We need a hot-swap tray for the front drive bays of our next storage server. Data-centre technicians swap drives with the server running, without tools. We build server chassis: our press tools cut and bend but can't draw deep shapes, and trays are assembled by hand, so three screws at most besides the drive's own. Plan on 300,000 a year, under $5 each to make.

It takes a 3.5-inch drive (SFF-8301, 101.6 x 147 x 26.1 mm, 700 g), or a 2.5-inch one screwed to the right side, each with or without a 14.5 mm interposer behind it. The bay is fixed. From the drive's centreline, the guides stand 54.0 mm to the left and 53.1 to the right, the walls 54.5 and 53.6. The left guide takes an edge 15.6 mm high, the right one 18.9, dropping to 15.9 and 10.2 over the last 25.5 and 13 mm. The walls begin 183.5 mm ahead of the connector end; the right one has openings near its top and bottom, 5.8 to 13.5 mm behind that edge. Trays stack 28.3 mm apart, and the front may stand 8 mm out of the bay. Two backplane lamps, 52.6 mm left of centre and 3.7 mm apart vertically, must show at the front.

Seating or freeing a drive can take 150 N, but a hand should never need more than 30 N. Opening must back the drive out by 4 mm. Shut, it must survive a 30 N tug. The release should need 3 to 10 N and stand 20 N. People will carry a loaded tray by its front. Keep it under 230 g empty. The drive gives off 10 W into air drawn through the front, which may warm by 15 K. The front must also keep radio noise in: air holes 6 mm across at most, and earth contact with both walls and the tray above. Plastic parts over 4 g must be UL 94 V-0.

## Design

## What the bay leaves over

I measure x from the drive's centreline, y from the back of the tray's front box and z from the tray's underside, in mm. The drive's connector end is at y = 164, so the bay's edge is at y = -19.5.

- **Sides:** from the drive's flank to the guide there are 3.2 mm on the left and 2.3 on the right.
- **Height:** the drive's top is at z = 26.95. The body stops at 27.0, which leaves 1.3 mm below the next tray.
- **Depth:** with an interposer the drive begins at y = 2.5. The latch has 22 mm to the bay's edge, plus the 8 mm allowed outside.
- **Carrying:** 7 N of drive acts 90 mm behind the front. With the tray's own rear part, that makes about 720 N·mm.
- **Air:** 10 W at 15 K needs 10 / (1.2 × 1005 × 15) = 0.55 l/s.

## Main choices

| Choice | Option | At the brief's limits | Result |
|---|---|---|---|
| Seating | Straight pull | 150 N by hand | out |
| | Upright lever, 24 mm in this low front | 150 / (1 + 24/11) = 47 N | out |
| | Lever across the front, 75 mm | 150 / (1 + 75/11) = 19 N | **chosen** |
| Body | Steel pan alone | a 6-32 flat head is 2.1 deep, so it stands 1.5 proud of a 0.6 wall and reaches the right guide | out |
| | One zinc casting, 1 mm floor | about 20 g heavier; a large die and a slow cycle against $5 | out |
| | Steel pan with cast rails | heads lie flush, and the left rail has room for the lights | **chosen** |
| Earth contacts | Fingers cut from the 0.6 steel front, 16 long | bent 1.56: 3 × 210,000 × 1.56 × 0.6 / (2 × 16²) = 1,150 MPa | out |
| | Separate spring foil | far thinner, so it flexes more easily | **chosen** |
| Lights | Lamp board in the tray | a board and a connector out of a $5 budget | out |
| | Clear pipes from the backplane | two small mouldings | **chosen** |

## A lever that pulls in and pushes out

The handle turns on a 2.8 mm pin at x = 46.8, y = -14.2. Two claws reach to x = 56.0, into the wall's openings, and draw the tray home. As their contact slants, the working arm varies between about 7 and 11 mm. The table uses 11, the worst.

For ejection a heel in front of the claws bears on the wall's edge. At the 55-degree stop its flank lies at y = -14.4, where the edge was at -19.5. The drive has therefore backed out by 5.1 mm, or 4.6 if the edge is 0.5 out of place. The claws have by then turned inside the wall.

The handle is zinc, because claws, heel, barb and four air windows come out of one die. It stands only 7 mm out of the bay. A torsion spring round the pin swings it out for the fingers.

## A latch that a tug cannot open

A button at the left turns a small bell crank, the catch, whose tooth holds a barb at the handle's tip. The button pushes 14.0 mm from the catch's pin and the tooth sits 11.45 from it. The 1.3 mm bite is cleared after 1.3 × 14 / 11.45 = 1.6 mm of the 2.6 mm travel.

The barb pulls almost in line with the catch's pin, 0.45 mm to the side that turns the tooth further in. The return spring, at 1.2 N/mm, is compressed by 3.2 mm at rest and 5.8 pressed: 3.8 and 7.0 N. Button, catch peg and the stop on the steel front lie nearly in one line, so a 20 N thumb mostly compresses them.

Two pads let the handle go 0.5 mm past its latched place, so that the catch can drop in.

## Carrying the drive by the front

The front is a steel box, the cage, which holds the plastic bezel. Welded to the pan's floor alone, it would bend an 80 × 0.6 strip: 720 / 4.8 = 150 MPa, about where this steel may yield. So each rail ends in a foot with a stud through the cage, 16 mm above the floor. Each stud then takes 720 / 16 / 2 = 22 N. Freeing a drive loads them more: 150 N at the handle's mid-height puts 150 × 13.5 / 16.2 = 125 N on the studs, mostly on the right one.

The floor has slots and eight windows. These remove about 6,600 mm² or 31 g; a closed floor would put the tray at the 230 g limit. A black film keeps the drive's circuit board off the steel.

## Air through, radio noise in

The cage's back has 35 hexagons, 4.3 across flats and 4.97 across corners. Their 560 mm² pass the air at about 1 m/s.

Arched foil strips hook onto the cage's flanges. The top one stands 2.86 high in a 1.3 gap. The side ones are pressed by 0.8 mm on the left and 1.1 on the right. Bent flaps close the top arch's left end and both ends of the side ones, since our tools can't draw a cap.

## Pieces and how they are made

| Piece | Material | Process, and what it asks |
|---|---|---|
| Pan, cage | galvanised steel DX51D, 0.6 | progressive die; inner bend radius 0.5, reliefs at corners |
| Floor film | self-adhesive PC V0, 0.25 | steel-rule die; round corners |
| Rails | zinc | hot-chamber casting; 1 degree of draft, cored countersinks |
| Handle | zinc, painted | hot-chamber casting; slides for claws and barb |
| Bezel, button | PC-ABS V0 | moulding; 0.6 degree of draft, cored walls |
| Catch | acetal | moulding; slides well on steel and zinc |
| Light pipes | clear PC | moulding in a polished cavity; gentle bends |
| Shields | 301 spring steel, 0.08 top, 0.05 sides | multi-slide press; small hooks, round-ended slits |
| Rivets, pivot pin | steel C10C | cold heading; one rivet for both sides |
| Two springs | 301 wire | coiling |

Bought: two 2.2 × 8 tapping screws and a 2.5 × 24 dowel for the catch.

## Order of assembly

1. Thread the pipes through the left rail's foot, lay them in their grooves and heat-stake them.
2. Rivet both rails to the pan.
3. Hook the three shields onto the cage.
4. Slide the cage over the pipes onto the studs, peen these, and spot-weld the floor lap. Stick the film down.
5. In the bezel, fit the handle spring, handle and pivot pin, then the button, catch, dowel and catch spring.
6. Plug the bezel into the cage and drive two screws from behind.

## Check against the brief

- **Drives:** met for 3.5-inch, with 0.2 mm a side. With an interposer there is 0.3 behind the rails' feet, but almost nothing (0.02) between a square drive corner and the right foot's fillet, less than drives vary in width. That fillet must shrink from 0.8 to 0.3 or less, and the fit is then to be tested. A 2.5-inch drive is held by two screws on one side only. With an interposer, one of its holes runs into a 6-32 hole (centres 3.35 apart), so that head has less to bear on. Whether the two screws hold isn't shown; the drive's sag and the pressure on that seat must be worked out before release.
- **Bay, stack, front:** met; 106.5 over the rails between guides 107.1 apart, edges 15.6 and 18.9 high with the right one's two drops, body 27.0 high, 7.0 out of the bay.
- **Hand force:** 19 N before friction at the cam; to be tested.
- **Backing out:** met, 4.6 mm at worst.
- **30 N tug:** met; about 19 MPa in the catch's arm and 21 in the barb, where acetal yields at about 60 and zinc at 220.
- **Release:** 3.8 to 7.0 N before friction; to be tested. 20 N on it is met, at about 10 MPa in the acetal peg, which leans by 10 degrees when pressed.
- **Carrying:** met in plain bending, about 12 MPa in the left foot. Local peaks are estimated at 50, still to be tested; zinc yields at about 220.
- **Mass:** met, about 200 g.
- **Air:** holes met; the 15 K rise is to be tested.
- **Earth contact:** met in size; with the tray pushed right, the left shield is still pressed by 0.5 mm. The right one is then pressed by 1.4, and the top one by 1.6; that their foil springs back isn't shown, so its stress must be worked out and the temper chosen to suit.
- **Lamps:** brightness to be tested.
- **V-0:** met; the catch and pipes weigh about 1 g or less each.
- **Screws:** met, two. Swapping a loaded tray takes no tool, only the button and handle.
- **Cost:** not costed, so the $5 stays open until the parts and handwork are priced at 300,000 a year. Coil steel, the shared rivet, cast rails and pipes in place of a lamp board serve it.

Weak spots:

- The bezel's hinge boss is estimated at 27 MPa in one corner under 150 N, against a yield of about 55. A 30 N pull on a jammed tray puts 30 × (1 + 75/6.8) = 360 N on the pivot, and that corner would yield, at about 65 MPa. The boss must be thickened there until it stays below 55.
- Freeing a drive bends the right foot at 125 × 2.8 / 6.7 = 52 MPa. The jammed pull puts 360 × 13.5 / 16.2 = 300 N on its stud and 125 MPa in the foot, still below zinc's yield. With the foot's fillet cut to 0.3 for the interposer, the arm grows from 2.8 to 3.3 and these become about 62 and 148 MPa. Local peaks, the cage's 0.6 plate round the stud and the grip of the right-hand bezel screw, which takes nearly the whole pull, are to be tested.
- The top shield stops short of the handle's lug, which leaves a slot about 14 mm long. The slots for its rear hooks are 8.2 long and only partly filled by the foil. The pipes' window in the cage is 7.2 high and filled only with plastic. All three leaks remain unsolved: the first needs a further contact beside the lug, the others shorter openings, and the front's shielding must then be measured.

design.py (build123d, millimetres) builds the pieces and their assembly, and ends with product, the parts list, where each made piece names the folder of its shop programs. Its other words: bodies: what moves as one, the first standing still; joins: how the copies of a body hold; joints: a tree, each at 0 in the pose drawn; after: joints that move first; holds_by: the pair that keeps a setting, or hand, or load; stops: copies that meet at the end of a range; followers: pushed along until they touch; springs: their two ends; order: each copy with the way it comes from, and how far; show: about six seconds of the product at work; part_of: the larger machine; carries: the load of its use; yearly: how many are made in a year; spec: the ratings, loads, sizes and flows of such a product; turn: leaves its place by turning; tools: tool points with their payload. Part 1 of 2:

FILE: design.py
"""3.5-inch hot-swap drive tray. y = 0 is the back of the cage; the pieces of the front are built about its mid-height."""
from math import cos, degrees, radians, sin

from build123d import *


# Pan and film
SHEET, BEND_R, FILM_T = 0.6, 0.5, 0.25
BEND = BEND_R + SHEET
INSIDE = 51  # half the room for a drive 101.6 wide (SFF-8301)
WALL_X, WALL_H, WALL_LOW = INSIDE + SHEET, 10.7, 8.8
FLOOR_X = WALL_X - BEND
WALL_FRONT, WALL_STEP, REAR_LEFT, REAR_RIGHT = 0.2, 139, 154.5, 155.6
TAB_LEFT, TAB_RIGHT, TAB_END = -42.8, -3.4, 160
TONGUE_X, TONGUE_END = 40, -12  # lap under the cage
FINGERS, FINGER_W, FINGER_TOP = range(12, 150, 34), 6, 17.6  # of the left wall: they shut the light pipes into their grooves
FILM_X, FILM_FRONT, FILM_INSET, FILM_RIM = 49.6, 1, 0.7, 0.25  # bare steel round the film, and round each of its openings
SLOT_W, SLOT_PITCH, SLOT_X, SLOT_REAR, SLOT_STEP, SLOT_WEB = 3.2, 6, -38, 152, 14.9, 2.6
STAGGER = [[(0, 1), (1, 4), (4, 6)], [(0, 3), (3, 6)], [(0, 2), (2, 6)], [(0, 3), (3, 6)]]  # slots from step to step
COLUMNS = (STAGGER * 2)[:6] + [[(0, 1), (3, 4), (5, 6)]] * 2 + (STAGGER * 2)[:7]
SLOTS = [(SLOT_X + i * SLOT_PITCH, SLOT_REAR - ((a + b) * SLOT_STEP - SLOT_WEB) / 2, (b - a) * SLOT_STEP - SLOT_WEB)
         for i, column in enumerate(COLUMNS) for a, b in column]
WINDOW, WINDOW_AT, WINDOW_PITCH = (26.8, 17.5, 1.2), (3.5, 34), (30.3, 21.1)
WINDOWS = [(WINDOW_AT[0] + i * WINDOW_PITCH[0], WINDOW_AT[1] + j * WINDOW_PITCH[1])
           for i in (-1, 0, 1) for j in (-1, 0, 1) if (i, j) != (0, 1)]
ROUND_D, ROUNDS = 5, [(1, 84.5), (1, 129.3)]

# Side holes: 6-32 for a 3.5-inch drive (SFF-8301), M3 for a 2.5-inch one (SFF-8201), each also behind an interposer
DRIVE_END, INTERPOSER, DRIVE_Z = 164, 14.5, SHEET + FILM_T
DRIVE_SINK, DRIVE_CONE = 7.1, 82  # a 6-32 x 3/16 flat head (ASME B18.6.3) lies flush
SMALL_D, SMALL_SINK = 4, 6.3  # and so does an M3 countersunk head (ISO 7046)
WALL_HOLE = {-1: 4.3, 1: 5.2}  # the right rail is so thin that the head's cone reaches into the pan's wall
HOLE_Z = DRIVE_Z + 6.35
DRIVE_HOLES = [(DRIVE_END - shift - 28.5 - span, HOLE_Z) for shift in (0, INTERPOSER) for span in (0, 101.6)]
SMALL_HOLES = [(DRIVE_END - shift - end, DRIVE_Z + 3) for shift in (0, INTERPOSER) for end in (14, 90.6)]

# Rails, rivets and light pipes; side -1 is left, 1 is right
RIGHT_FACE, LEFT_RAIL, RAIL_TOP, LEFT_LOW, RIGHT_LOW, RAIL_DRAFT = 52.8, 53.7, 19.3, 3.7, 0.4, 1
RAIL_STEPS = [(138.5, 16.3), (151, 10.6)]
FIELD, FIELD_AT, FIELD_DEPTH = (27, 4.5), (82.5, 15), 0.25  # for the part number
EJECTOR_D, EJECTOR_DEPTH, EJECTORS = 5.5, 0.1, [(20, 15), (55, 15), (108, 15), (147, 12.6)]
NOTCH_W, NOTCH_TOP, RAIL_PLAY, RAIL_BEVEL = 6.6, 10.1, 0.2, 0.6
TIP_SLOT, TIP_SLOT_Y, TIP_SLOT_Z = (3.8, 0.8), 159.2, {-1: (6.8, 18), 1: (3.5, 8.2)}
RIVETS = {-1: [(42.8, HOLE_Z), (112, HOLE_Z)], 1: [(27, 5.7), (143, 5.7)]}
RIVET_D, RIVET_HOLE, RIVET_HEAD, RIVET_TAIL, HEAD_RIM, RIVET_GRIP = 2, 2.1, 3.8, 2.9, 0.15, RIGHT_FACE - INSIDE
PIPE, PIPE_Z, PIPE_X, PIPE_PLAY, LENS_DEPTH = 2, 2.25, -49.9, 0.1, 0.4
PIPE_T, RUN_Z, GROOVE_X, INLET_Y, JOG = 1.2, 1.85, -52.9, 158, (5, -10)  # the pipes' run, which swells to the lens in the jog
PEG_Y, PEG_L, PEG_H, PEG_HEAD = 128, 3, 1.2, 4.4  # the pipes' pegs in the left rail's windows
GATE_POCKET, GATE_WEB = 6, 0.7  # a pocket on each side of the rib between the grooves clears a pipe's gate vestige of 0.5
FOOT_T, FOOT_END, FOOT_R, FOOT_LOW, EYE_X = 2.2, 45, 0.8, {-1: 6, 1: 11}, -50.2  # each rail's foot on the cage's back; the left has the pipes' eyes
STUD_X, STUD_Z, STUD_D, STUD_HOLE, STUD_HEAD = 47.4, 16.5, 3.2, 3.4, (4.4, 0.7)  # cast on the foot, peened inside the cage until it fills its hole

# Cage
CAGE_H, CAGE_D, LEFT_FACE = 13.2, 16.2, 53.4
SIDE_H = 8  # the side flanges end short of the shields' flaps, which sink past them
MID = SHEET + CAGE_H
CAGE_LEFT, CAGE_RIGHT = -51.4, 51.3
LUG_NOTCH = [(41.2, CAGE_D, 0.4), (41.2, 10.4, 1), (46.2, 4.7, 1), (CAGE_RIGHT, 4.7, 0.4), (CAGE_RIGHT, 0)]
HOOK_SLOT, RELIEF, TOOTH = 1.7, 0.4, 1.5
TOOTH_SLIT, TOOTH_SLIT_X = (0.8, 2 * TOOTH), 2.2
PIPE_WINDOW = (-50, 3.6)  # inner edge, half height
HEX_AF, HEX_PITCH, HEX_X = 4.3, 5.2, -15.5
HEXES = [(HEX_X + i * HEX_PITCH * cos(radians(30)), (j - 1.5 + i % 2 / 2) * HEX_PITCH) for i in range(10) for j in range(4 - i % 2)]
SCREWS, SCREW_HOLE, SCREW_L = [(-20.6, 8), (42.6, 0)], 2.5, 8
STUDS = [(side * STUD_X, STUD_Z - MID) for side in (-1, 1)]
SEAT_D, SEAT_H = 2, 0.8  # dimple that centres the catch spring

# Shields: foil, segments, their pitch, slit, half span between the hooks, crest radius, slit length, lead-in flaps, first rear hook and its leg
FOIL_R, RAMP = 0.32, 27
FRONT_LEG = 0.8  # the bezel shuts the short front hooks in; the long rear ones slide as the arch spreads
FLAP_ANGLE, FLAP_R, FLAP_START = 55, 0.5, 1  # two bent flaps close an arch's end in place of a drawn cap
TOP = dict(foil=0.08, count=11, pitch=8.2, slit=0.8, span=6.5, crest=5, cut=5, flap=1.5, ends=(-1,), rear=0, leg=2.2)
SIDE = dict(foil=0.05, count=5, pitch=3.3, slit=0.4, span=4.5, crest=4, cut=3, flap=1, ends=(-1, 1), rear=1, leg=1.8)
TOP_X, FRONT_NOTCH, REAR_NOTCH = -6.3, 1, 0.3

# Bezel
FRONT, CHAMFER, HALF, SEAM, WALL, DRAFT, EDGE_R = -26.5, 5.1, 12.9, -16.4, 1.6, 0.6, 0.6
BAND_Y, BAND_END, PLUG_PLAY, PLUG_LEAD, ROOM_H = -18.5, 42, 0.2, 0.3, 10.5
PLUG_H, PLUG_LEFT, PLUG_RIGHT = CAGE_H - SHEET - PLUG_PLAY, SHEET + PLUG_PLAY - LEFT_FACE, RIGHT_FACE - SHEET - PLUG_PLAY
CHEEK_Y, ROOM_FRONT, DIVIDER, VENT_RIGHT = -12.8, -22.4, -22.9, 27.2  # inner walls
POCKET_Y, POCKET_STEP, EAR_IN, EAR_OUT = -11.4, 40.4, 7, 10.1
RIDGE_CORE = (-33, -31.4)  # behind the ridge beside the button
FUNNEL_X, FUNNEL_Z, FUNNEL_Y = (-51.25, -47.6), (0.5, 6.5), -25.6  # mouth and throat of each pipe's funnel
KEEPER_GAP = 0.15  # between the shields' front hooks and their keepers
BOSS_D, PILOT_D, PILOT_L, RIB_T, RIB_END = 4.8, 1.7, 8, 1.2, -2
BUTTON_X, BUTTON, BUTTON_PLAY, SCOOP_Y, COLLAR_H = -40.4, (10.6, 9.8), 0.2, -24.4, 0.9
SCOOP_SLOPE, DIMPLE_R, DIMPLE_DEPTH = 1.3, 5.2, 0.4
SLEEVE_END, BUTTON_WALL, BLADE_T, BLADE_END, TRAVEL = -19.4, 1.4, 1.4, -13, 2.6

# Handle, pivot and its spring
PIVOT, OPEN = (46.8, -14.2), 55
OVERTRAVEL, PAD_L = 0.5, 6  # the shut handle goes on so far to its pads, so that the catch always drops in
TIP_X, BACK, RECESS_Y, SLOPE = -29.9, -20.4, -23.3, 3.9
HEEL, HEEL_ROOT, HEEL_R = (52.1, -21.9), (50.9, BACK), 0.4  # a tooth whose flank pushes on the edge of the bay's wall
VENT, VENT_X, VENT_PITCH, VENT_EDGE, RECESS_W = (10.6, 15.4, 1.4), 1.7, 12.85, 0.3, 48
LABEL, LABEL_X, LABEL_CLIP, LABEL_DEPTH, HEEL_NOTCH = (14.6, 9), 38, 1.8, 0.3, (50.2, 5.8)
LUG_R, LUG_IN = 3.6, 10.3
RIB_Z, RIB_H = (8, 10.4), 1.2  # behind the bars of the two windows next to the pivot
PIN_D, PIN_TOP, PIN_SINK, PIN_FIT, PIN_PLAY, PIN_DIMPLE = 2.8, 12.6, 4, 0.1, 0.2, 0.3
PIN_L, PIN_POINT, KNURL_D, KNURL_L = 25.4, 0.8, 2.98, 2.2  # the knurl is pressed into the upper lug
WIRE, COIL_D, COIL_L, COIL_TURNS, HANDLE_POCKET_Y = 0.6, 3.9, 11, 14, -24.6
CRADLE_Z = 3  # two ribs of the bezel hold the coil in line for the pin
LEG_L, LEG_ANGLES = 15, (35.1, -2.1)  # the spring's legs on the handle and on the bezel, from -x toward the front

# Catch, its spring and the handle's hook
CATCH_AT, HUB_D, CATCH_H, LATCH_H, HOOK_PLAY = (-26.4, -6), 5.6, 9.4, 2.5, 1.5
DOWEL_D, DOWEL_L, DOWEL_SEAT, DOWEL_FLOOR = 2.5, 24, CATCH_H + 0.3, -11.5
LATCH_Y, BARB_X, BITE, STUB_X, HOOK_END, TOOTH_END = -17.4, -27.5, 1.3, (-25.9, -23.9), -14.2, -20.3
ARM_Y, ARM_T, PEG_D, PEG_ROOT, NOSE_R = -9.6, 2.2, 3, 4.05, 1.5
SPRING_D, SPRING_WIRE, SPRING_L, SPRING_FREE = 5, 0.5, -ARM_Y - SHEET, 12.2


def rounded(corners, plane=Plane.XY):
    """A face through corners (u, v) or (u, v, radius)."""
    with BuildSketch(plane) as face:
        Polygon(*[c[:2] for c in corners], align=None)
        for u, v, radius in (c for c in corners if len(c) == 3):
            fillet(face.vertices().sort_by_distance((u, v))[0], radius)
    return face.sketch


def mirrored(half):
    """The whole outline, from its half at v > 0."""
    return half + [(u, -v, *r) for u, v, *r in reversed(half)]


def box(u0, u1, v0, v1, *radius):
    return [(u0, v0, *radius), (u1, v0, *radius), (u1, v1, *radius), (u0, v1, *radius)]


def facing(y):
    """The plane at y that looks to the front; its axes are x and z."""
    return Plane.XZ.offset(-y)


def flange(outline):
    """Sheet that is bent up along x, with its outer face at y = 0 and its base toward +y; outline is (x, height)."""
    with BuildPart() as part:
        extrude(rounded([(BEND + 1, 0), (0, 0, BEND), (0, 20), (SHEET, 20), (SHEET, SHEET, BEND_R), (BEND + 1, SHEET)], Plane.YZ), 200, both=True)
        extrude(rounded(outline, Plane.XZ), BEND, both=True, mode=Mode.INTERSECT)
    return part.part


def vents(rim=0):
    """The film's openings, or with a rim the pan's."""
    with BuildSketch() as holes:
        for x, y, length in SLOTS:
            with Locations((x, y)):
                SlotOverall(length - 2 * rim, SLOT_W - 2 * rim, rotation=90)
        with Locations(WINDOWS):
            RectangleRounded(WINDOW[0] - 2 * rim, WINDOW[1] - 2 * rim, WINDOW[2] - rim)
        with Locations(ROUNDS):
            Circle(ROUND_D / 2 - rim)
    return holes.sketch


def rear_edge(half, inset, *radius):
    """The floor's rear edge with its tab, from right to left."""
    return [(half, REAR_RIGHT - inset, *radius), (TAB_RIGHT - inset, REAR_RIGHT - inset, 1), (TAB_RIGHT - inset, TAB_END - inset, 1.5),
            (TAB_LEFT + inset, TAB_END - inset, 1.5), (TAB_LEFT + inset, REAR_LEFT - inset, 1), (-half, REAR_LEFT - inset, *radius)]


TONGUE = [(-TONGUE_X, WALL_FRONT, 1), (-TONGUE_X, TONGUE_END, 2), (TONGUE_X, TONGUE_END, 2), (TONGUE_X, WALL_FRONT, 1)]
FOOT_ROOM = (FOOT_T + FOOT_R + RAIL_PLAY, FOOT_LOW[-1] - 2 * RAIL_PLAY)
WALLS = {-1: [(WALL_FRONT, 0), (WALL_FRONT, FOOT_ROOM[1], 0.5), (*FOOT_ROOM, 0.5), (FOOT_ROOM[0], WALL_H, 0.5),
              *((y + way * FINGER_W / 2, z, 1) for y in FINGERS for way, z in ((-1, WALL_H), (-1, FINGER_TOP), (1, FINGER_TOP), (1, WALL_H))),
              (REAR_LEFT, WALL_H, 0.5), (REAR_LEFT, 0)],
         1: [(WALL_FRONT, 0), (WALL_FRONT, WALL_H, 0.5), (WALL_STEP - 1, WALL_H, 0.5), (WALL_STEP, WALL_LOW, 0.5),
             (REAR_RIGHT, WALL_LOW, 0.5), (REAR_RIGHT, 0)]}
FILM = [(-FILM_X, FILM_FRONT, 1), (FILM_X, FILM_FRONT, 1), *rear_edge(FILM_X, FILM_INSET, 1)]


def on_side(x, outward, places):
    """Places (y, z) on the wall at x, whose face looks along outward."""
    return [Plane((x, y, z), z_dir=(outward, 0, 0)).location for y, z in places]


def make_pan():
    with BuildPart() as pan:
        extrude(rounded([(-FLOOR_X, WALL_FRONT), *TONGUE, (FLOOR_X, WALL_FRONT), *rear_edge(FLOOR_X, 0)]), SHEET)
        extrude(vents(FILM_RIM), SHEET, mode=Mode.SUBTRACT)
        for side, outline in WALLS.items():
            add(Pos(side * WALL_X, 0) * Rot(0, 0, side * 90) * flange([(side * y, *rest) for y, *rest in outline]))
            with Locations(on_side(side * INSIDE, -side, DRIVE_HOLES)):
                Hole(WALL_HOLE[side] / 2, SHEET)
            with Locations(on_side(side * INSIDE, -side, RIVETS[side])):
                CounterSinkHole(RIVET_HOLE / 2, RIVET_TAIL / 2, SHEET, 90)
        with Locations(on_side(INSIDE, -1, SMALL_HOLES)):
            Hole(SMALL_D / 2, SHEET)
    return pan.part


def make_floor_film():
    with BuildPart() as film:
        extrude(rounded(FILM), FILM_T)
        extrude(vents(), FILM_T, mode=Mode.SUBTRACT)
    return film.part


def sink(x, places, hole, head, cone=90):
    """Countersunk holes in a rail's face at x."""
    with Locations(on_side(x, x / abs(x), places)):
        CounterSinkHole(hole / 2, head / 2, abs(x) - INSIDE, cone)


def drafted(outline, parting, *faces, mode=Mode.ADD):
    """Draws an outline (y, z) from the die's parting to each of the faces, all given by their x."""
    for x in faces:
        extrude(rounded(outline, Plane.YZ.offset(parting)), x - parting, taper=RAIL_DRAFT if mode == Mode.ADD else -RAIL_DRAFT, mode=mode)


def centred(u, v, length, height):
    return box(u - length / 2, u + length / 2, v - height / 2, v + height / 2)


def foot(side, root, inner):
    """A rail's foot, from x = root inward, with a fillet to the rail's inner face and its stud as peened."""
    (head, high), shank, end = STUD_HEAD, STUD_HOLE / 2, side * FOOT_END
    stud = turned([(0, 0), (shank, 0), (shank, SHEET), (head / 2, SHEET), (head / 2, SHEET + high, high - 0.2), (0, SHEET + high)])
    with BuildPart() as part:
        drafted(box(-1, 2 * FOOT_T, FOOT_LOW[side], RAIL_TOP), root, end)
        extrude(rounded([(root, 0), (end, 0), (end, FOOT_T - 0.1), (inner, FOOT_T, FOOT_R), (inner, 2 * FOOT_T), (root, 2 * FOOT_T)]),
                RAIL_TOP + 1, both=True, mode=Mode.INTERSECT)
        add(Plane.XZ * Pos(side * STUD_X, STUD_Z) * stud)
    return part.part


def eyes():
    """The pipes' ways through the left foot."""
    with BuildPart() as part:
        for way in (-1, 1):
            edges = sorted(MID + way * z for z in (RUN_Z - PIPE / 2 - PIPE_PLAY, PIPE_Z + PIPE / 2 + PIPE_PLAY))
            extrude(rounded(box(GROOVE_X, EYE_X, *edges), facing(FOOT_T + FOOT_R)), FOOT_T + FOOT_R, taper=-RAIL_DRAFT)
    return part.part


GATE_Y = (FRONT + DRIVE_END) / 2  # the pipes are gated half-way between their polished ends


def make_left_rail():
    inner, outer, groove, cut = -WALL_X, -LEFT_RAIL, PIPE + 2 * PIPE_PLAY, Mode.SUBTRACT
    with BuildPart() as rail:
        drafted([(WALL_FRONT, LEFT_LOW), (DRIVE_END - 2, LEFT_LOW, 1), (DRIVE_END, LEFT_LOW + 2, 1), (DRIVE_END, RAIL_TOP, 0.5), (WALL_FRONT, RAIL_TOP)],
                GROOVE_X, inner, outer)
        add(foot(-1, GROOVE_X, inner))
        add(eyes(), mode=cut)
        extrude(rounded([(outer, 0), (outer + RAIL_BEVEL + WALL_FRONT, 0), (outer, RAIL_BEVEL + WALL_FRONT)]), RAIL_TOP, both=True, mode=cut)
        for way in (-1, 1):  # groove, inlet, gate pocket and peg window of each light pipe
            z, peg = MID + way * RUN_Z, MID + way * (RUN_Z + (PIPE + PEG_H) / 2)
            drafted(box(FOOT_T + FOOT_R / 2, DRIVE_END + 1, z - groove / 2, z + groove / 2), GROOVE_X, inner, mode=cut)
            drafted(box(INLET_Y, DRIVE_END + 1, z - groove / 2, z + groove / 2), GROOVE_X, outer, mode=cut)
            drafted(box(GATE_Y - GATE_POCKET / 2, GATE_Y + GATE_POCKET / 2, *sorted((MID + way * GATE_WEB / 2, z)), 0.5), GROOVE_X, inner, mode=cut)
            for length, face in ((PEG_L, inner), (PEG_HEAD, outer)):
                drafted(centred(PEG_Y, peg, length + 2 * PIPE_PLAY, PEG_H + 2 * PIPE_PLAY), GROOVE_X, face, mode=cut)
        for y, _ in DRIVE_HOLES + RIVETS[-1]:  # notches that sink the heads
            drafted(box(y - NOTCH_W / 2, y + NOTCH_W / 2, 0, NOTCH_TOP, 1.2), GROOVE_X, outer, mode=cut)
        for z in TIP_SLOT_Z[-1]:
            drafted(centred(TIP_SLOT_Y, z, *TIP_SLOT), GROOVE_X, inner, outer, mode=cut)
        sink(outer, DRIVE_HOLES, WALL_HOLE[-1], DRIVE_SINK, DRIVE_CONE)
        sink(GROOVE_X, RIVETS[-1], RIVET_HOLE, RIVET_HEAD - 2 * (GROOVE_X + RIGHT_FACE))  # the same rivet as on the right
    return rail.part


def make_right_rail():
    inner, cut = Plane.YZ.offset(INSIDE), Mode.SUBTRACT
    (y1, z1), (y2, z2) = RAIL_STEPS
    with BuildPart() as rail:
        drafted([(WALL_FRONT, RIGHT_LOW), (DRIVE_END - 2.5, RIGHT_LOW, 1), (DRIVE_END, RIGHT_LOW + 2.5, 1), (DRIVE_END, z2, 0.5), (y2, z2, 0.5),
                 (y2, z1, 0.5), (y1, z1, 0.5), (y1, RAIL_TOP, 0.5), (WALL_FRONT, RAIL_TOP)], WALL_X, INSIDE, RIGHT_FACE)
        high, low = WALL_H + RAIL_PLAY, WALL_LOW + RAIL_PLAY
        drafted([(0, 0), (REAR_RIGHT + 1, 0), (REAR_RIGHT + 1, low), (WALL_STEP + RAIL_PLAY, low), (WALL_STEP - 1 + RAIL_PLAY, high), (0, high)],
                WALL_X, INSIDE, mode=cut)  # seat of the pan's wall
        for z in TIP_SLOT_Z[1]:
            drafted(centred(TIP_SLOT_Y, z, *TIP_SLOT), WALL_X, INSIDE, RIGHT_FACE, mode=cut)
        with BuildSketch(inner), Locations(FIELD_AT):
            SlotOverall(*FIELD)
        extrude(amount=FIELD_DEPTH, mode=cut)
        with BuildSketch(inner), Locations(EJECTORS):
            Circle(EJECTOR_D / 2)
        extrude(amount=EJECTOR_DEPTH, mode=cut)
        sink(RIGHT_FACE, DRIVE_HOLES, WALL_HOLE[1], DRIVE_SINK, DRIVE_CONE)
        sink(RIGHT_FACE, SMALL_HOLES, SMALL_D + RAIL_PLAY, SMALL_SINK)
        sink(RIGHT_FACE, RIVETS[1], RIVET_HOLE, RIVET_HEAD)
        add(foot(1, WALL_X, INSIDE))
    return rail.part


RIVET = [(0, 0), (RIVET_HEAD / 2 - HEAD_RIM, 0), (RIVET_HEAD / 2 - HEAD_RIM, -HEAD_RIM), (RIVET_D / 2, (RIVET_D - RIVET_HEAD) / 2),
         (RIVET_D / 2, (RIVET_TAIL - RIVET_D) / 2 - RIVET_GRIP), (RIVET_TAIL / 2, -RIVET_GRIP), (0, -RIVET_GRIP)]  # (r, z), with its tail staked

PIN = [(0, -PIN_DIMPLE), (PIN_DIMPLE, 0), (KNURL_D / 2 - 0.2, 0), (KNURL_D / 2, -0.2), (KNURL_D / 2, -KNURL_L), (PIN_D / 2, -KNURL_L - 0.3),
       (PIN_D / 2, PIN_POINT - PIN_L), ((PIN_D - PIN_POINT) / 2, -PIN_L), (0, -PIN_L)]


def turned(profile):
    with BuildPart() as part:
        revolve(rounded(profile, Plane.XZ), Axis.Z)
    return part.part


def make_rivet():
    return turned(RIVET)


def make_pivot_pin():
    return turned(PIN)


PEG = mirrored([(-WALL_X - PIPE_PLAY, PEG_L / 2), (GROOVE_X, PEG_L / 2), (GROOVE_X, PEG_HEAD / 2), (PIPE_PLAY - LEFT_RAIL, PEG_HEAD / 2)])


def light_pipe(way, peg=PEG):
    """The upper (1) or lower (-1) pipe about the middle of its lens; a peg on its outer edge is heat-staked in the rail's window."""
    left, right, tip = GROOVE_X + PIPE_PLAY / 2, GROOVE_X + PIPE_PLAY / 2 + PIPE_T, FRONT + 0.2
    run = way * (RUN_Z - PIPE_Z)
    middle = [(FRONT, 0), (JOG[1], 0), (0, run), (DRIVE_END, run)]
    with BuildPart() as pipe:
        extrude(rounded([(PIPE_X - PIPE / 2, tip, 0.2), (PIPE_X + PIPE / 2, tip, 0.2), (PIPE_X + PIPE / 2, JOG[1], 15), (right, JOG[0], 15), (right, DRIVE_END),
                         (PIPE_PLAY - LEFT_RAIL, DRIVE_END), (left, INLET_Y), (left, JOG[0], 15), (PIPE_X - PIPE / 2, JOG[1], 15)]), PIPE, both=True)
        extrude(rounded([(y, z + edge * PIPE / 2) for edge in (-1, 1) for y, z in middle[::edge]], Plane.YZ), 60, both=True, mode=Mode.INTERSECT)
        extrude(rounded(peg, Plane((0, PEG_Y, run + way * PIPE / 2))), way * PEG_H)
    return pipe.part


def make_upper_light_pipe():
    return light_pipe(1)


def make_lower_light_pipe():
    return light_pipe(-1)


def segments(shield, centre=0):
    """The middles of a shield's segments; along each edge, hooks and feet take turns, and the front begins with a hook."""
    return [centre + (i - (shield["count"] - 1) / 2) * shield["pitch"] for i in range(shield["count"])]


def teeth(shield, centre=0):
    """A flange's front edge under a shield, as (along, depth): notches for the hooks, teeth for the feet."""
    depth, half = HOOK_SLOT + 2 * shield["span"], shield["pitch"] / 2
    return [corner for u in segments(shield, centre)[1::2]
            for corner in ((u - half, depth, 0.3), (u - half, depth + TOOTH, 0.3), (u + half, depth + TOOTH, 0.3), (u + half, depth, 0.3))]


TOP_EDGE, SIDE_EDGE, LAST_TOOTH = CAGE_D - TOOTH, HOOK_SLOT + 2 * SIDE["span"], TOP_X + TOP["count"] * TOP["pitch"] / 2
TOP_FLANGE = [(CAGE_LEFT, 0), (CAGE_LEFT, TOP_EDGE, 0.4), *teeth(TOP, TOP_X), (LAST_TOOTH, TOP_EDGE, 0.3), (LAST_TOOTH, CAGE_D, 0.3), *LUG_NOTCH]
BOTTOM_FLANGE = [(CAGE_LEFT, 0), (CAGE_LEFT, CAGE_D, 1), *LUG_NOTCH]
SIDE_FLANGE = [(-SIDE_H, 0), (-SIDE_H, SIDE_EDGE, 0.5), *teeth(SIDE), (SIDE_H, SIDE_EDGE, 0.5), (SIDE_H, 0)]
TOOTH_SLITS = [(x + way * TOOTH_SLIT_X, CAGE_D) for x in segments(TOP, TOP_X)[5:8:2] for way in (-1, 1)]


def make_cage():
    left, right, high = BEND - LEFT_FACE, RIGHT_FACE - BEND, CAGE_H - BEND
    with BuildPart() as cage:
        back = mirrored([(left, SIDE_H), (CAGE_LEFT, SIDE_H), (CAGE_LEFT, high), (CAGE_RIGHT, high), (CAGE_RIGHT, SIDE_H), (right, SIDE_H)])
        extrude(rounded(back, Plane.XZ), SHEET)
        add(Plane((0, 0, CAGE_H), (-1, 0, 0), (0, -1, 0)) * flange([(-x, *rest) for x, *rest in TOP_FLANGE]))
        add(Plane((0, 0, -CAGE_H), (1, 0, 0), (0, -1, 0)) * flange(BOTTOM_FLANGE))
        for x, side in ((-LEFT_FACE, -1), (RIGHT_FACE, 1)):
            add(Plane((x, 0, 0), (0, 0, side), (0, -1, 0)) * flange(SIDE_FLANGE))
        with BuildSketch(Plane.XZ):  # slots through the bends for the shields' rear hooks and the pipes
            with Locations([(x, CAGE_H) for x in segments(TOP, TOP_X)[TOP["rear"]::2]]):
                Rectangle(TOP["pitch"], 2 * (BEND + RELIEF))
            with Locations([(x, z) for x in (-LEFT_FACE, RIGHT_FACE) for z in segments(SIDE)[SIDE["rear"]::2]]):
                Rectangle(2 * (BEND + RELIEF), SIDE["pitch"])
            with Locations((-LEFT_FACE, 0)):
                Rectangle(2 * (LEFT_FACE + PIPE_WINDOW[0]), 2 * PIPE_WINDOW[1])
            with Locations(HEXES):
                RegularPolygon(HEX_AF / 2, 6, major_radius=False)
            with Locations(SCREWS):
                Circle(SCREW_HOLE / 2)
            with Locations(STUDS):
                Circle(STUD_HOLE / 2)
        extrude(amount=HOOK_SLOT, mode=Mode.SUBTRACT)
        with BuildSketch(Plane.XY.offset(CAGE_H)), Locations([(x, -depth) for x, depth in TOOTH_SLITS]):
            Rectangle(*TOOTH_SLIT)
        extrude(amount=-SHEET, mode=Mode.SUBTRACT)
        for y, mode in ((-SHEET, Mode.ADD), (0, Mode.SUBTRACT)):
            with Locations(facing(y) * Pos(BUTTON_X, 0, SEAT_H / 2)):
                Cone(SEAT_D / 2 + SEAT_H, SEAT_D / 2, SEAT_H, mode=mode)
    return cage.part


HOOK_Z = FOIL_R - SHEET  # centre of a hook whose leg bears under the flange


def ramp_length(shield):
    return (shield["span"] + (FOIL_R - shield["crest"]) * sin(radians(RAMP))) / cos(radians(RAMP))


def ramp_plane(shield, way):
    """The underside of the front (-1) or rear (1) ramp: its origin is where the feet end and the hooks' bend begins, and y runs up to the crest."""
    s, c = sin(radians(RAMP)), cos(radians(RAMP))
    return Plane((0, way * (shield["span"] + FOIL_R * s), HOOK_Z + FOIL_R * c), (-way, 0, 0), (0, way * s, c))


def legs(shield):
    """The front and rear leg of each segment; a foot has none."""
    return [(FRONT_LEG * (i % 2 == 0), shield["leg"] * (i % 2 == shield["rear"])) for i in range(shield["count"])]


def arch(shield, front, rear):
    """The section of one segment, across x."""
    ramp = ramp_plane(shield, 1)
    with BuildSketch(Plane.YZ) as section:
        with BuildLine() as underside:
            for way, leg in ((-1, front), (1, rear)):
                start, top = (Vector(way * p.Y, p.Z) for p in (ramp.origin, ramp.from_local_coords((0, ramp_length(shield)))))
                Line(top, start)
                if leg:
                    curl = JernArc(start, start - top, FOIL_R, way * (RAMP - 180))
                    Line(curl @ 1, curl @ 1 - (way * leg, 0))
            TangentArc(top, (-top.X, top.Y), tangent=top - start)
        faces = [Face(underside.wire().offset_2d(shield["foil"], side=side)) for side in (Side.LEFT, Side.RIGHT)]
        add(max(faces, key=lambda face: face.area))
    return section.sketch


def flap_outline(shield):
    """A lead-in flap, as (up the ramp, out from its bend)."""
    top = ramp_length(shield)
    return [(FLAP_START, 0), (FLAP_START, 0.2), (top - 0.3, shield["flap"]), (top, shield["flap"]), (top, 0)]


def flap(shield):
    """Bent down from a ramp's end, which lies at x = 0."""
    length = ramp_length(shield) - FLAP_START
    with BuildPart() as part:
        with BuildSketch(Plane.YZ), Locations((FLAP_START, 0)):
            Rectangle(length, shield["foil"], align=(Align.MIN, Align.MIN))
        hinge = Axis((0, 0, -FLAP_R), (0, 1, 0))
        revolve(axis=hinge, revolution_arc=FLAP_ANGLE)
        extrude(rounded([(out, up) for up, out in flap_outline(shield)]).rotate(hinge, FLAP_ANGLE), shield["foil"])
    return part.part


def shield_strip(shield):
    """An arched strip along x, on a flange whose outer face is z = 0."""
    pitch, slit, middles = shield["pitch"], shield["slit"], segments(shield)
    half, edge = middles[-1] + (pitch - slit) / 2, shield["span"]
    with BuildPart() as strip:
        for x, hooks in zip(middles, legs(shield)):
            start, end = max(x - pitch / 2, -half), min(x + pitch / 2, half)
            extrude(Pos(start, 0) * arch(shield, *hooks), end - start, dir=(1, 0, 0))
        with BuildSketch():
            for x in middles[1:]:
                for y, length in ((0, shield["cut"]), (-edge - 1, 2 + 2 * FRONT_NOTCH), (edge + 1, 2 + 2 * REAR_NOTCH)):
                    with Locations((x - pitch / 2, y)):
                        SlotOverall(length, slit, rotation=90)
        extrude(amount=5, both=True, mode=Mode.SUBTRACT)
        with BuildSketch(Plane.XY.offset(HOOK_Z)), Locations([(x - pitch / 2, 0) for x in middles[1:]]):  # the notches go on between the legs
            Rectangle(slit, 2 * edge + 2)
        extrude(amount=-1, mode=Mode.SUBTRACT)
        front = ramp_plane(shield, -1) * Pos(half, 0) * flap(shield)
        for one in (front, front.mirror(Plane.XZ)):
            add([one if end > 0 else one.mirror(Plane.YZ) for end in shield["ends"]])
    return strip.part


def make_top_shield():
    return shield_strip(TOP)


def make_side_shield():
    return shield_strip(SIDE)


def facade(plan, back):
    """A length of the front: its plan, chamfered above and below, with softened edges."""
    with BuildPart() as part:
        rise = (back - FRONT - CHAMFER) * sin(radians(DRAFT))
        extrude(rounded(mirrored([(back, HALF + rise), (FRONT + CHAMFER, HALF), (FRONT - 1, HALF - CHAMFER - 1)]), Plane.YZ), 60, both=True)
        extrude(rounded(plan), 20, both=True, mode=Mode.INTERSECT)
        ends = [face for face in part.faces() if face.normal_at().Y > -0.2 and abs(face.normal_at().Z) < 0.1]
        fillet([edge for edge in part.edges() if not any(edge in face.edges() for face in ends)], EDGE_R)
    return part.part


def past_lug(along):
    """A point on the lugs' rear edge when the handle is open."""
    point = Vector(PIVOT) + Vector(along, LUG_R).rotate(Axis.Z, OPEN)
    return point.X, point.Y


CLAW_END = past_lug(9.2)
LUG_ROOM = [(BAND_END, FRONT), (BAND_END, PIVOT[1] + 3), past_lug(2.5), CLAW_END, (60, CLAW_END[1]), (60, FRONT)]
LEDGE = [(BAND_END, SEAM), (BAND_END, -10.2), (46.4, -5.1), (50, -5.1), (50, SEAM)]  # stands in the cage's notch
LATCH_ROOM = [(FUNNEL_X[0] - 0.25, 0), (FUNNEL_X[0], ROOM_FRONT), (TIP_X + 0.4, ROOM_FRONT), (DIVIDER - 0.2, SEAM + 0.4), (DIVIDER, 0)]
HOOK_WAY = box(BARB_X - 0.5, DIVIDER - 0.2, -LATCH_H - HOOK_PLAY, LATCH_H + HOOK_PLAY)


def hinge_core(height):
    """A hollow at the hinge end, which steps down to height between the lugs."""
    return mirrored([(VENT_RIGHT + WALL, ROOM_H, 0.8), (POCKET_STEP, ROOM_H, 0.8), (POCKET_STEP, height, 0.5), (PLUG_RIGHT - WALL, height, 0.8)])


def keeper(shield):
    """From the bezel's seam to a shield's front hooks."""
    return SEAM + HOOK_SLOT + 2 * shield["span"] + FOIL_R + shield["foil"] + KEEPER_GAP


def make_bezel():
    rear, plug, scoop = facing(-SHEET), -SEAM - SHEET, BUTTON[0] / 2 + BUTTON_PLAY
    with BuildPart() as bezel:
        add(facade([(-LEFT_FACE, SEAM), (0.8 - LEFT_FACE, FRONT), (BUTTON_X - scoop - SCOOP_SLOPE, FRONT), (BUTTON_X - scoop, SCOOP_Y), (BUTTON_X + scoop, SCOOP_Y),
                    (BUTTON_X + scoop + SCOOP_SLOPE, FRONT), (TIP_X - 0.5, FRONT), (TIP_X - 0.4, FRONT + 1.3), (DIVIDER - 0.3, BAND_Y), (PLUG_RIGHT - WALL, BAND_Y),
                    (PLUG_RIGHT, SEAM - 1), (PLUG_RIGHT, SEAM)], SEAM + 1))
        extrude(rounded(box(PLUG_LEFT, PLUG_RIGHT, -PLUG_H, PLUG_H), facing(SEAM)), -plug, taper=DRAFT)
        chamfer(bezel.faces().sort_by(Axis.Y)[-1].edges(), PLUG_LEAD)  # leads the plug past the shields' legs
        extrude(rounded(box(-LEFT_FACE, CAGE_LEFT, -ROOM_H, ROOM_H), facing(SEAM)), SEAM - CHEEK_Y, taper=DRAFT)  # left cheek
        with BuildSketch(facing(SEAM)), Locations([(x, (HALF + ROOM_H) / 2) for x in segments(TOP, TOP_X)[::2]]):  # keepers
            Rectangle(TOP["pitch"] - 2, HALF - ROOM_H)
        extrude(amount=keeper(TOP))
        with BuildSketch(facing(SEAM)), Locations([(x, z) for x in (PLUG_LEFT, PLUG_RIGHT) for z in segments(SIDE)[::4]]):
            Rectangle(2 * SHEET, SIDE["pitch"] - 1)
        extrude(amount=keeper(SIDE), taper=DRAFT)
        with BuildPart(mode=Mode.SUBTRACT):  # room for the latch
            extrude(rounded(box(-60, 0, -ROOM_H - 0.1, ROOM_H + 0.1), rear), 25, taper=DRAFT)
            extrude(rounded(LATCH_ROOM), 20, both=True, mode=Mode.INTERSECT)
            for way in (-1, 1):  # seats that lengthen the holes of the catch pin
                extrude(rounded(box(CATCH_AT[0] - DOWEL_D, 0, way * (DOWEL_SEAT + 0.1), way * HALF), rear), 25, taper=-DRAFT, mode=Mode.SUBTRACT)
        extrude(rounded(box(*RIDGE_CORE, CHAMFER - HALF, HALF - CHAMFER), facing(ROOM_FRONT)), ROOM_FRONT - SCOOP_Y, taper=DRAFT, mode=Mode.SUBTRACT)
        extrude(rounded(box(-60, PIPE_X, -PIPE_WINDOW[1], PIPE_WINDOW[1]), rear),
                -CHEEK_Y - SHEET - 0.5, taper=DRAFT, mode=Mode.SUBTRACT)  # way for the pipes
        extrude(rounded(box(DIVIDER + WALL, VENT_RIGHT, -ROOM_H, ROOM_H, 1), rear), 25, taper=DRAFT, mode=Mode.SUBTRACT)  # air way
        extrude(rounded(hinge_core(EAR_IN), facing(BAND_Y)), BAND_Y - POCKET_Y, taper=DRAFT, mode=Mode.SUBTRACT)  # room for the handle spring
        extrude(rounded(hinge_core(EAR_OUT - WALL), rear), -POCKET_Y - WALL - SHEET, taper=DRAFT, mode=Mode.SUBTRACT)
        for right, floor in ((PLUG_RIGHT - WALL + 0.1, CLAW_END[1]), (past_lug(1)[0], past_lug(2.5)[1])):  # cores behind the lugs' stop walls
            extrude(rounded(box(POCKET_STEP - 2, right, -ROOM_H - 0.1, ROOM_H + 0.1, 0.6), rear), -floor - WALL - SHEET, taper=DRAFT, mode=Mode.SUBTRACT)
        extrude(rounded(HOOK_WAY, facing(SEAM + 1)), 10, taper=DRAFT, mode=Mode.SUBTRACT)
        for rib in (box(SCREWS[1][0], PLUG_RIGHT - WALL / 2, -RIB_T / 2, RIB_T / 2), centred(*SCREWS[1], RIB_T, 2 * ROOM_H + WALL)):  # tie the hinge's boss to three walls
            extrude(rounded(rib, facing(POCKET_Y + WALL)), POCKET_Y + WALL - RIB_END, taper=DRAFT)
        with BuildPart():  # cradle
            with BuildSketch(facing(POCKET_Y)), Locations([(PIVOT[0] + 0.2, z) for z in (-CRADLE_Z, CRADLE_Z)]):
                Rectangle(COIL_D + WIRE + 3, RIB_T)
            extrude(amount=POCKET_Y - PIVOT[1], taper=DRAFT)
            with Locations(PIVOT):
                Cylinder((COIL_D + WIRE) / 2 + PIN_PLAY, COIL_L, mode=Mode.SUBTRACT)
        for (x, z), root in zip(SCREWS, (BAND_Y, POCKET_Y + WALL)):
            with BuildSketch(facing(root)), Locations((x, z)):
                Circle(BOSS_D / 2)
            extrude(amount=root + SHEET, taper=DRAFT)
            with BuildSketch(rear), Locations((x, z)):
                Circle(PILOT_D / 2)
            extrude(amount=PILOT_L, mode=Mode.SUBTRACT)
        with BuildSketch(facing(BAND_Y)), Locations(SCREWS[0]):  # the long boss is cored from the front
            Circle(BOSS_D / 2 - 1.1)
        extrude(amount=BAND_Y + SHEET + PILOT_L, taper=DRAFT, mode=Mode.SUBTRACT)
        for way in (-1, 1):  # the handle shuts on these pads
            extrude(rounded(box(DIVIDER, DIVIDER + PAD_L, way * ROOM_H, way * (ROOM_H + WALL)), facing(BAND_Y)), BAND_Y - BACK - OVERTRAVEL)
        with BuildSketch(facing(ROOM_FRONT)), Locations((BUTTON_X, 0)):  # sleeve, collar and hole for the button
            Rectangle(BUTTON[0] + 3, BUTTON[1] + 3)
        extrude(amount=ROOM_FRONT - SLEEVE_END, taper=DRAFT)
        collar = BUTTON[1] / 2 + BUTTON_PLAY + 0.6
        extrude(rounded(mirrored([(SCOOP_Y, collar + COLLAR_H), (SCOOP_Y - COLLAR_H, collar)]), Plane.YZ.offset(BUTTON_X)), scoop + 1, both=True)
        with BuildSketch(facing(SLEEVE_END)), Locations((BUTTON_X, 0)):
            RectangleRounded(BUTTON[0] + 2 * BUTTON_PLAY, BUTTON[1] + 2 * BUTTON_PLAY, 1)
        extrude(amount=10, taper=DRAFT, mode=Mode.SUBTRACT)
        for way in (-1, 1):  # funnels for the pipes' ends, with as much play as the bezel has in the cage
            throat = rounded(centred(PIPE_X, way * PIPE_Z, PIPE + 2 * PLUG_PLAY, PIPE + 2 * PLUG_PLAY), facing(FUNNEL_Y))
            loft([throat, rounded(box(*FUNNEL_X, *sorted(way * z for z in FUNNEL_Z)), facing(ROOM_FRONT))], mode=Mode.SUBTRACT)
            extrude(throat, FUNNEL_Y - FRONT, mode=Mode.SUBTRACT)
        with BuildSketch(facing(FRONT)), Locations((PIPE_X, PIPE_Z), (PIPE_X, -PIPE_Z)):
            RectangleRounded(PIPE + 1, PIPE + 1, 0.5)
        extrude(amount=-LENS_DEPTH, mode=Mode.SUBTRACT)
        for way in (-1, 1):  # room for the lugs; its slanted wall, raised to their full height, stops the open handle
            extrude(rounded(LEDGE, Plane.XY.offset(way * HALF)), -way)
            extrude(rounded(LUG_ROOM, Plane.XY.offset(way * EAR_OUT)), way * 5, mode=Mode.SUBTRACT)
        with Locations(PIVOT):
            Hole((PIN_D + PIN_PLAY) / 2, HALF)
        with BuildSketch(Plane.XY.offset(DOWEL_FLOOR)), Locations(CATCH_AT):  # the catch pin stands in a blind hole
            Circle((DOWEL_D + PIN_PLAY) / 2)
        extrude(amount=2 * HALF, mode=Mode.SUBTRACT)
    return bezel.part


def make_button():
    (w, h), face, wall = BUTTON, FRONT + 0.1, BUTTON_WALL
    with BuildPart() as button:
        with BuildSketch(facing(SLEEVE_END)):
            RectangleRounded(w, h, 0.9)
        extrude(amount=SLEEVE_END - face, taper=DRAFT)
        fillet(button.faces().sort_by(Axis.Y)[0].edges(), 0.5)
        extrude(rounded(box(-w / 2, w / 2, -h / 2 - wall, h / 2 + wall, 0.5), facing(SLEEVE_END)), -wall)  # shoulder
        with BuildPart(mode=Mode.SUBTRACT) as hollow:
            extrude(rounded(box(wall - w / 2, w / 2 - wall, wall - h / 2, h / 2 - wall, 0.8), facing(SLEEVE_END + wall)),
                    SLEEVE_END + wall - face - WALL, taper=DRAFT)
            fillet(hollow.faces().sort_by(Axis.Y)[0].edges(), 0.4)
        extrude(rounded(box(wall / 2 - w / 2, w / 2 - wall / 2, -BLADE_T / 2, BLADE_T / 2), facing(face + WALL)),
                face + WALL - BLADE_END, taper=DRAFT)  # blade
        with Locations((0, face + DIMPLE_DEPTH - DIMPLE_R, 0)):  # dimple for the finger
            Sphere(DIMPLE_R, rotation=(0, 0, -90), mode=Mode.SUBTRACT)
    return button.part


def make_catch():
    # A bell crank about its pin: the button's blade turns it, and its tooth leaves the handle's barb
    x, y = CATCH_AT
    arm, tooth, face, end = BARB_X - 0.4, BARB_X + BITE, LATCH_Y - 0.05, BUTTON_X - SPRING_D / 2 - 0.5
    with BuildPart() as catch:
        with BuildSketch(), Locations(CATCH_AT):
            Circle(HUB_D / 2)
        extrude(amount=CATCH_H, both=True, taper=DRAFT)
        with BuildSketch():
            add(rounded([(x, y), (x - HUB_D / 2 + 0.5, y), (arm - ARM_T, ARM_Y, 0.8), (end, ARM_Y, 0.5), (end, ARM_Y - ARM_T, 0.5),
                         (arm - ARM_T, ARM_Y - ARM_T, 1), (arm - ARM_T, TOOTH_END, 0.5), (arm - 0.6, TOOTH_END, 0.5),
                         (tooth, face - 0.6, 0.3), (tooth, face), (arm, face), (arm, ARM_Y - 1, 2), (x, y - 2)]))
            with Locations((BUTTON_X, BLADE_END + NOSE_R)):
                Circle(NOSE_R)
        extrude(amount=LATCH_H, both=True)
        length = SPRING_L - SEAT_H - TRAVEL + 0.05  # the peg's root grips the spring's end turn; its tip bottoms on the cage's dimple
        with BuildSketch(Plane.XY.shift_origin((BUTTON_X, ARM_Y, 0))):
            add(rounded([(0, 0), (PEG_ROOT / 2, 0), (PEG_ROOT / 2, SPRING_WIRE), (PEG_D / 2, 3 * SPRING_WIRE), (PEG_D / 2, length, PEG_D / 2 - 0.2), (0, length)]))
        revolve(axis=Axis((BUTTON_X, 0, 0), (0, 1, 0)))
        with BuildSketch(), Locations(CATCH_AT):
            Circle((DOWEL_D + PIN_FIT) / 2)
        extrude(amount=CATCH_H, both=True, taper=-DRAFT, mode=Mode.SUBTRACT)
    return catch.part


HANDLE_BACK = [(DIVIDER + 0.5, BACK), (TIP_X, FRONT + 0.6)]
LUG_GAP = mirrored([(BACK, LUG_IN), (BACK + 12, LUG_IN + 0.3)])

LUG = [(PIVOT[0] - LUG_R - 0.1, BACK), (PIVOT[0] - LUG_R, PIVOT[1] + LUG_R, LUG_R - 0.1), (55.4, PIVOT[1] + LUG_R, 2), (56.1, -13.5, 0.3), (53.4, -13.5, 2.5),
       (51.2, -15.8, 4), (50.4, -19.7, 1.5), HEEL_ROOT]  # the claw draws the tray home


def make_handle():
    left, right, (w, h) = VENT_X - RECESS_W / 2, VENT_X + RECESS_W / 2, LABEL
    corner = PIVOT[0] + (HEEL[0] - PIVOT[0]) * CHAMFER / (HEEL[1] - FRONT)
    with BuildPart() as handle:
        add(facade([(TIP_X, FRONT), (left - SLOPE, FRONT), (left, RECESS_Y), (right, RECESS_Y), (right + SLOPE, FRONT), (PIVOT[0], FRONT),
                    (corner, FRONT + CHAMFER), (corner, BACK), *HANDLE_BACK], BACK + 1))
        extrude(rounded([HEEL_ROOT, (*HEEL, HEEL_R), (PIVOT[0], FRONT), (60, FRONT), (60, BACK)]), 20, both=True, mode=Mode.SUBTRACT)  # heel
        with BuildSketch(facing(BACK)), Locations((VENT_X, 0)), GridLocations(VENT_PITCH, 1, 4, 1):
            RectangleRounded(*VENT)
        extrude(amount=6, taper=-2, mode=Mode.SUBTRACT)
        fillet([edge for edge in handle.edges(Select.LAST) if edge.bounding_box().max.Y < RECESS_Y + 0.01], VENT_EDGE)
        for way in (-1, 1):
            extrude(rounded(box(VENT_X, VENT_RIGHT + 1, *(way * z for z in RIB_Z), 0.5), facing(BACK)), -RIB_H, taper=3)
        label = [(LABEL_CLIP - w / 2, -h / 2), (w / 2, -h / 2), (w / 2, h / 2), (-w / 2, h / 2), (-w / 2, LABEL_CLIP - h / 2)]
        extrude(rounded([(LABEL_X + x, z, EDGE_R) for x, z in label], facing(FRONT)), -LABEL_DEPTH, mode=Mode.SUBTRACT)
        with BuildPart(mode=Mode.SUBTRACT) as pocket:  # the spring's leg bears on its floor
            extrude(rounded(box(VENT_RIGHT + 1, HEEL_NOTCH[0] - 1.5, -9.5, 9.5, 3), facing(BACK)), BACK - HANDLE_POCKET_Y, taper=25)
            fillet(pocket.faces().sort_by(Axis.Y)[0].edges(), EDGE_R)
        extrude(rounded(box(HEEL_NOTCH[0], 60, -HEEL_NOTCH[1], HEEL_NOTCH[1], 0.5), facing(BACK)), 6, taper=-2, mode=Mode.SUBTRACT)
        with BuildPart():  # hook: a barb with a ramp
            extrude(rounded(box(BARB_X - 1, STUB_X[1], -LATCH_H, LATCH_H), facing(RECESS_Y - 0.5)), RECESS_Y - 0.5 - HOOK_END, taper=1)
            extrude(rounded([(STUB_X[0], FRONT), (STUB_X[0], LATCH_Y), (BARB_X, LATCH_Y), (BARB_X, LATCH_Y + 0.6, 0.3),
                             (STUB_X[0] + 0.8, HOOK_END, 0.5), (0, HOOK_END), (0, FRONT)]), 5, both=True, mode=Mode.INTERSECT)
        with BuildPart():  # two lugs with their claws
            extrude(rounded(LUG), HALF, both=True)
            extrude(rounded(LUG_GAP, Plane.YZ), 60, mode=Mode.SUBTRACT)
        with Locations([Plane((*PIVOT, way * HALF), z_dir=(0, 0, way)) for way in (-1, 1)]):
            CounterSinkHole((PIN_D + PIN_FIT) / 2, PIN_SINK / 2, HALF - LUG_IN, 90)
    return handle.part


def spring_leg(angle, way):
    """Root and tip of a leg that leaves the coil at its bottom front (1) or top rear (-1)."""
    root = Vector(0, -way * COIL_D / 2, -way * COIL_L / 2).rotate(Axis.Z, angle)
    return root, root + Vector(-LEG_L, 0).rotate(Axis.Z, angle)


LEGS = [spring_leg(angle, way) for angle, way in zip(LEG_ANGLES, (1, -1))]


def make_handle_spring():
    with BuildPart() as spring:
        with BuildSketch():
            Circle((COIL_D + WIRE) / 2)
            Circle((COIL_D - WIRE) / 2, mode=Mode.SUBTRACT)
        extrude(amount=(COIL_L + WIRE) / 2 + 0.02, both=True)
        for root, tip in LEGS:
            with BuildSketch(Plane(root, z_dir=tip - root)):
                Circle(WIRE / 2 - 0.005)
            extrude(amount=LEG_L)
    return spring.part


def make_catch_spring():
    with BuildPart() as spring:
        with BuildSketch():
            Circle(SPRING_D / 2)
            Circle(SPRING_D / 2 - SPRING_WIRE, mode=Mode.SUBTRACT)
        extrude(amount=SPRING_L)
    return spring.part


def make_catch_pin():
    with BuildPart() as pin:  # ISO 2338 2.5 x 24
        Cylinder(DOWEL_D / 2, DOWEL_L, align=(Align.CENTER, Align.CENTER, Align.MIN))
        chamfer(pin.edges().filter_by(GeomType.CIRCLE), 0.25)
    return pin.part


def make_bezel_screw():
    return turned([(0, 1.8), (1.4, 1.8), (2.1, 1.1), (2.1, 0), (1.1, 0), (1.1, 1.8 - SCREW_L), (0.2, -SCREW_L), (0, -SCREW_L)])  # pan head, 2.2


if __name__ == "__main__":
    front = Pos(0, 0, MID)
    rivet, screw, side_shield = make_rivet(), make_bezel_screw(), make_side_shield()
    assembly = Compound(children=[
        Location() * make_pan(),  # Pan-1
        Pos(0, 0, SHEET) * make_floor_film(),  # Floor film-1
        Location() * make_left_rail(),  # Left rail-1
        Location() * make_right_rail(),  # Right rail-1
        *[place * rivet for side in (-1, 1) for place in on_side(side * RIGHT_FACE, side, RIVETS[side])],  # Rivet
        Pos(0, 0, MID + PIPE_Z) * make_upper_light_pipe(),  # Upper light pipe-1
        Pos(0, 0, MID - PIPE_Z) * make_lower_light_pipe(),  # Lower light pipe-1
        front * make_cage(),  # Cage-1
        front * Pos(TOP_X, -HOOK_SLOT - TOP["span"], CAGE_H) * make_top_shield(),  # Top shield-1
        *[front * Pos(x, -HOOK_SLOT - SIDE["span"]) * Rot(0, turn, 0) * side_shield for x, turn in ((-LEFT_FACE, -90), (RIGHT_FACE, 90))],  # Side shield
        front * make_bezel(),  # Bezel-1
        *[front * Pos(x, 0, z) * Rot(-90, 0, 0) * screw for x, z in SCREWS],  # Bezel screw
        front * Pos(BUTTON_X, 0) * make_button(),  # Button-1
        front * make_catch(),  # Catch-1
        front * Pos(*CATCH_AT, DOWEL_FLOOR) * make_catch_pin(),  # Catch pin-1
        front * Pos(BUTTON_X, -SHEET) * Rot(90, 0, 0) * make_catch_spring(),  # Catch spring-1
        front * make_handle(),  # Handle-1
        front * Pos(*PIVOT, PIN_TOP) * make_pivot_pin(),  # Pivot pin-1
        front * Pos(*PIVOT) * make_handle_spring(),  # Handle spring-1
    ])


def made(folder, material, finish, **more):
    return {"folder": folder, "material": material, "finish": finish, **more}


handle_leg, bezel_leg = (list(Vector(*PIVOT, MID) + tip) for _, tip in LEGS)
SHUT = -round(degrees(OVERTRAVEL / (PIVOT[0] - HANDLE_BACK[0][0])), 1)
product = {
    "name": "3.5-inch hot-swap drive tray",
    "yearly": 300000,
    "part_of": "server",
    "pieces": {
        "Pan": made("pan", "galvanised steel DX51D", "zinc steel"),
        "Floor film": made("floor_film", "PC V0", "black plastic"),
        "Left rail": made("left_rail", "zinc", "zinc", set=True),
        "Right rail": made("right_rail", "zinc", "zinc", set=True),
        "Rivet": made("rivet", "cold-heading steel C10C", "zinc steel", set=True),
        "Upper light pipe": made("upper_light_pipe", "PC", "clear", set=True),
        "Lower light pipe": made("lower_light_pipe", "PC", "clear", set=True),
        "Cage": made("cage", "galvanised steel DX51D", "zinc steel"),
        "Top shield": made("top_shield", "stainless spring steel 301", "stainless steel", flexible=True),
        "Side shield": made("side_shield", "stainless spring steel 301", "stainless steel", flexible=True),
        "Bezel": made("bezel", "PC-ABS V0", "#2a2a2e plastic"),
        "Bezel screw": {"bought": f"TAPPING 2.2x{SCREW_L}"},
        "Button": made("button", "PC-ABS V0", "#36363c plastic"),
        "Catch": made("catch", "acetal (POM)", "black plastic"),
        "Catch pin": {"bought": "ISO2338 2.5x24"},
        "Catch spring": made("catch_spring", "stainless spring steel 301", "stainless steel"),
        "Handle": made("handle", "zinc", "#8f8481 paint"),
        "Pivot pin": made("pivot_pin", "cold-heading steel C10C", "zinc steel"),
        "Handle spring": made("handle_spring", "stainless spring steel 301", "stainless steel", flexible=True),
    },
    "bodies": {"frame": ["Pan-1"], "handle": ["Handle-1", "Pivot pin-1"], "button": ["Button-1"], "catch": ["Catch-1"]},
    "joins": [
        ["Cage-1", "Pan-1", "weld"],  # spot welds in the middle of the lap, well away from the pipes
        ["Floor film-1", "Pan-1", "glue"],  # self-adhesive
        *[[f"Rivet-{i}", "Pan-1", "stake"] for i in (1, 2, 3, 4)],
        *[[rail, "Cage-1", "stake"] for rail in ("Left rail-1", "Right rail-1")],  # the feet's studs
        *[[pipe, "Left rail-1", "stake"] for pipe in ("Upper light pipe-1", "Lower light pipe-1")],  # heat-staked
        *[[shield, "Cage-1", "snap"] for shield in ("Top shield-1", "Side shield-1", "Side shield-2")],
        ["Pivot pin-1", "Handle-1", "press"],  # knurled
    ],
    "joints": [
        {"name": "button", "type": "slide", "on": "frame", "moves": "button", "at": [BUTTON_X, FRONT, MID], "axis": [0, 1, 0], "range": [0, TRAVEL]},
        {"name": "catch", "type": "hinge", "on": "frame", "moves": "catch", "at": [*CATCH_AT, MID], "axis": [0, 0, -1], "range": [0, 10.7]},  # with its pin's play
        {"name": "handle", "type": "hinge", "on": "frame", "moves": "handle", "at": [*PIVOT, MID], "axis": [0, 0, 1], "range": [SHUT, OPEN],
         "after": {"button": TRAVEL}, "holds_by": ["Catch-1", "Handle-1"]},  # the button frees it; it shuts by its ramp alone
    ],
    "followers": [{"joint": "catch", "between": ["Catch-1", "Button-1", "Handle-1"], "toward": -1}],
    "stops": [
        {"joint": "button", "at": 0, "between": ["Button-1", "Bezel-1"]},
        {"joint": "button", "at": TRAVEL, "between": ["Catch-1", "Cage-1"]},
        {"joint": "handle", "at": SHUT, "between": ["Handle-1", "Bezel-1"]},
        {"joint": "handle", "at": OPEN, "between": ["Handle-1", "Bezel-1"]},
    ],
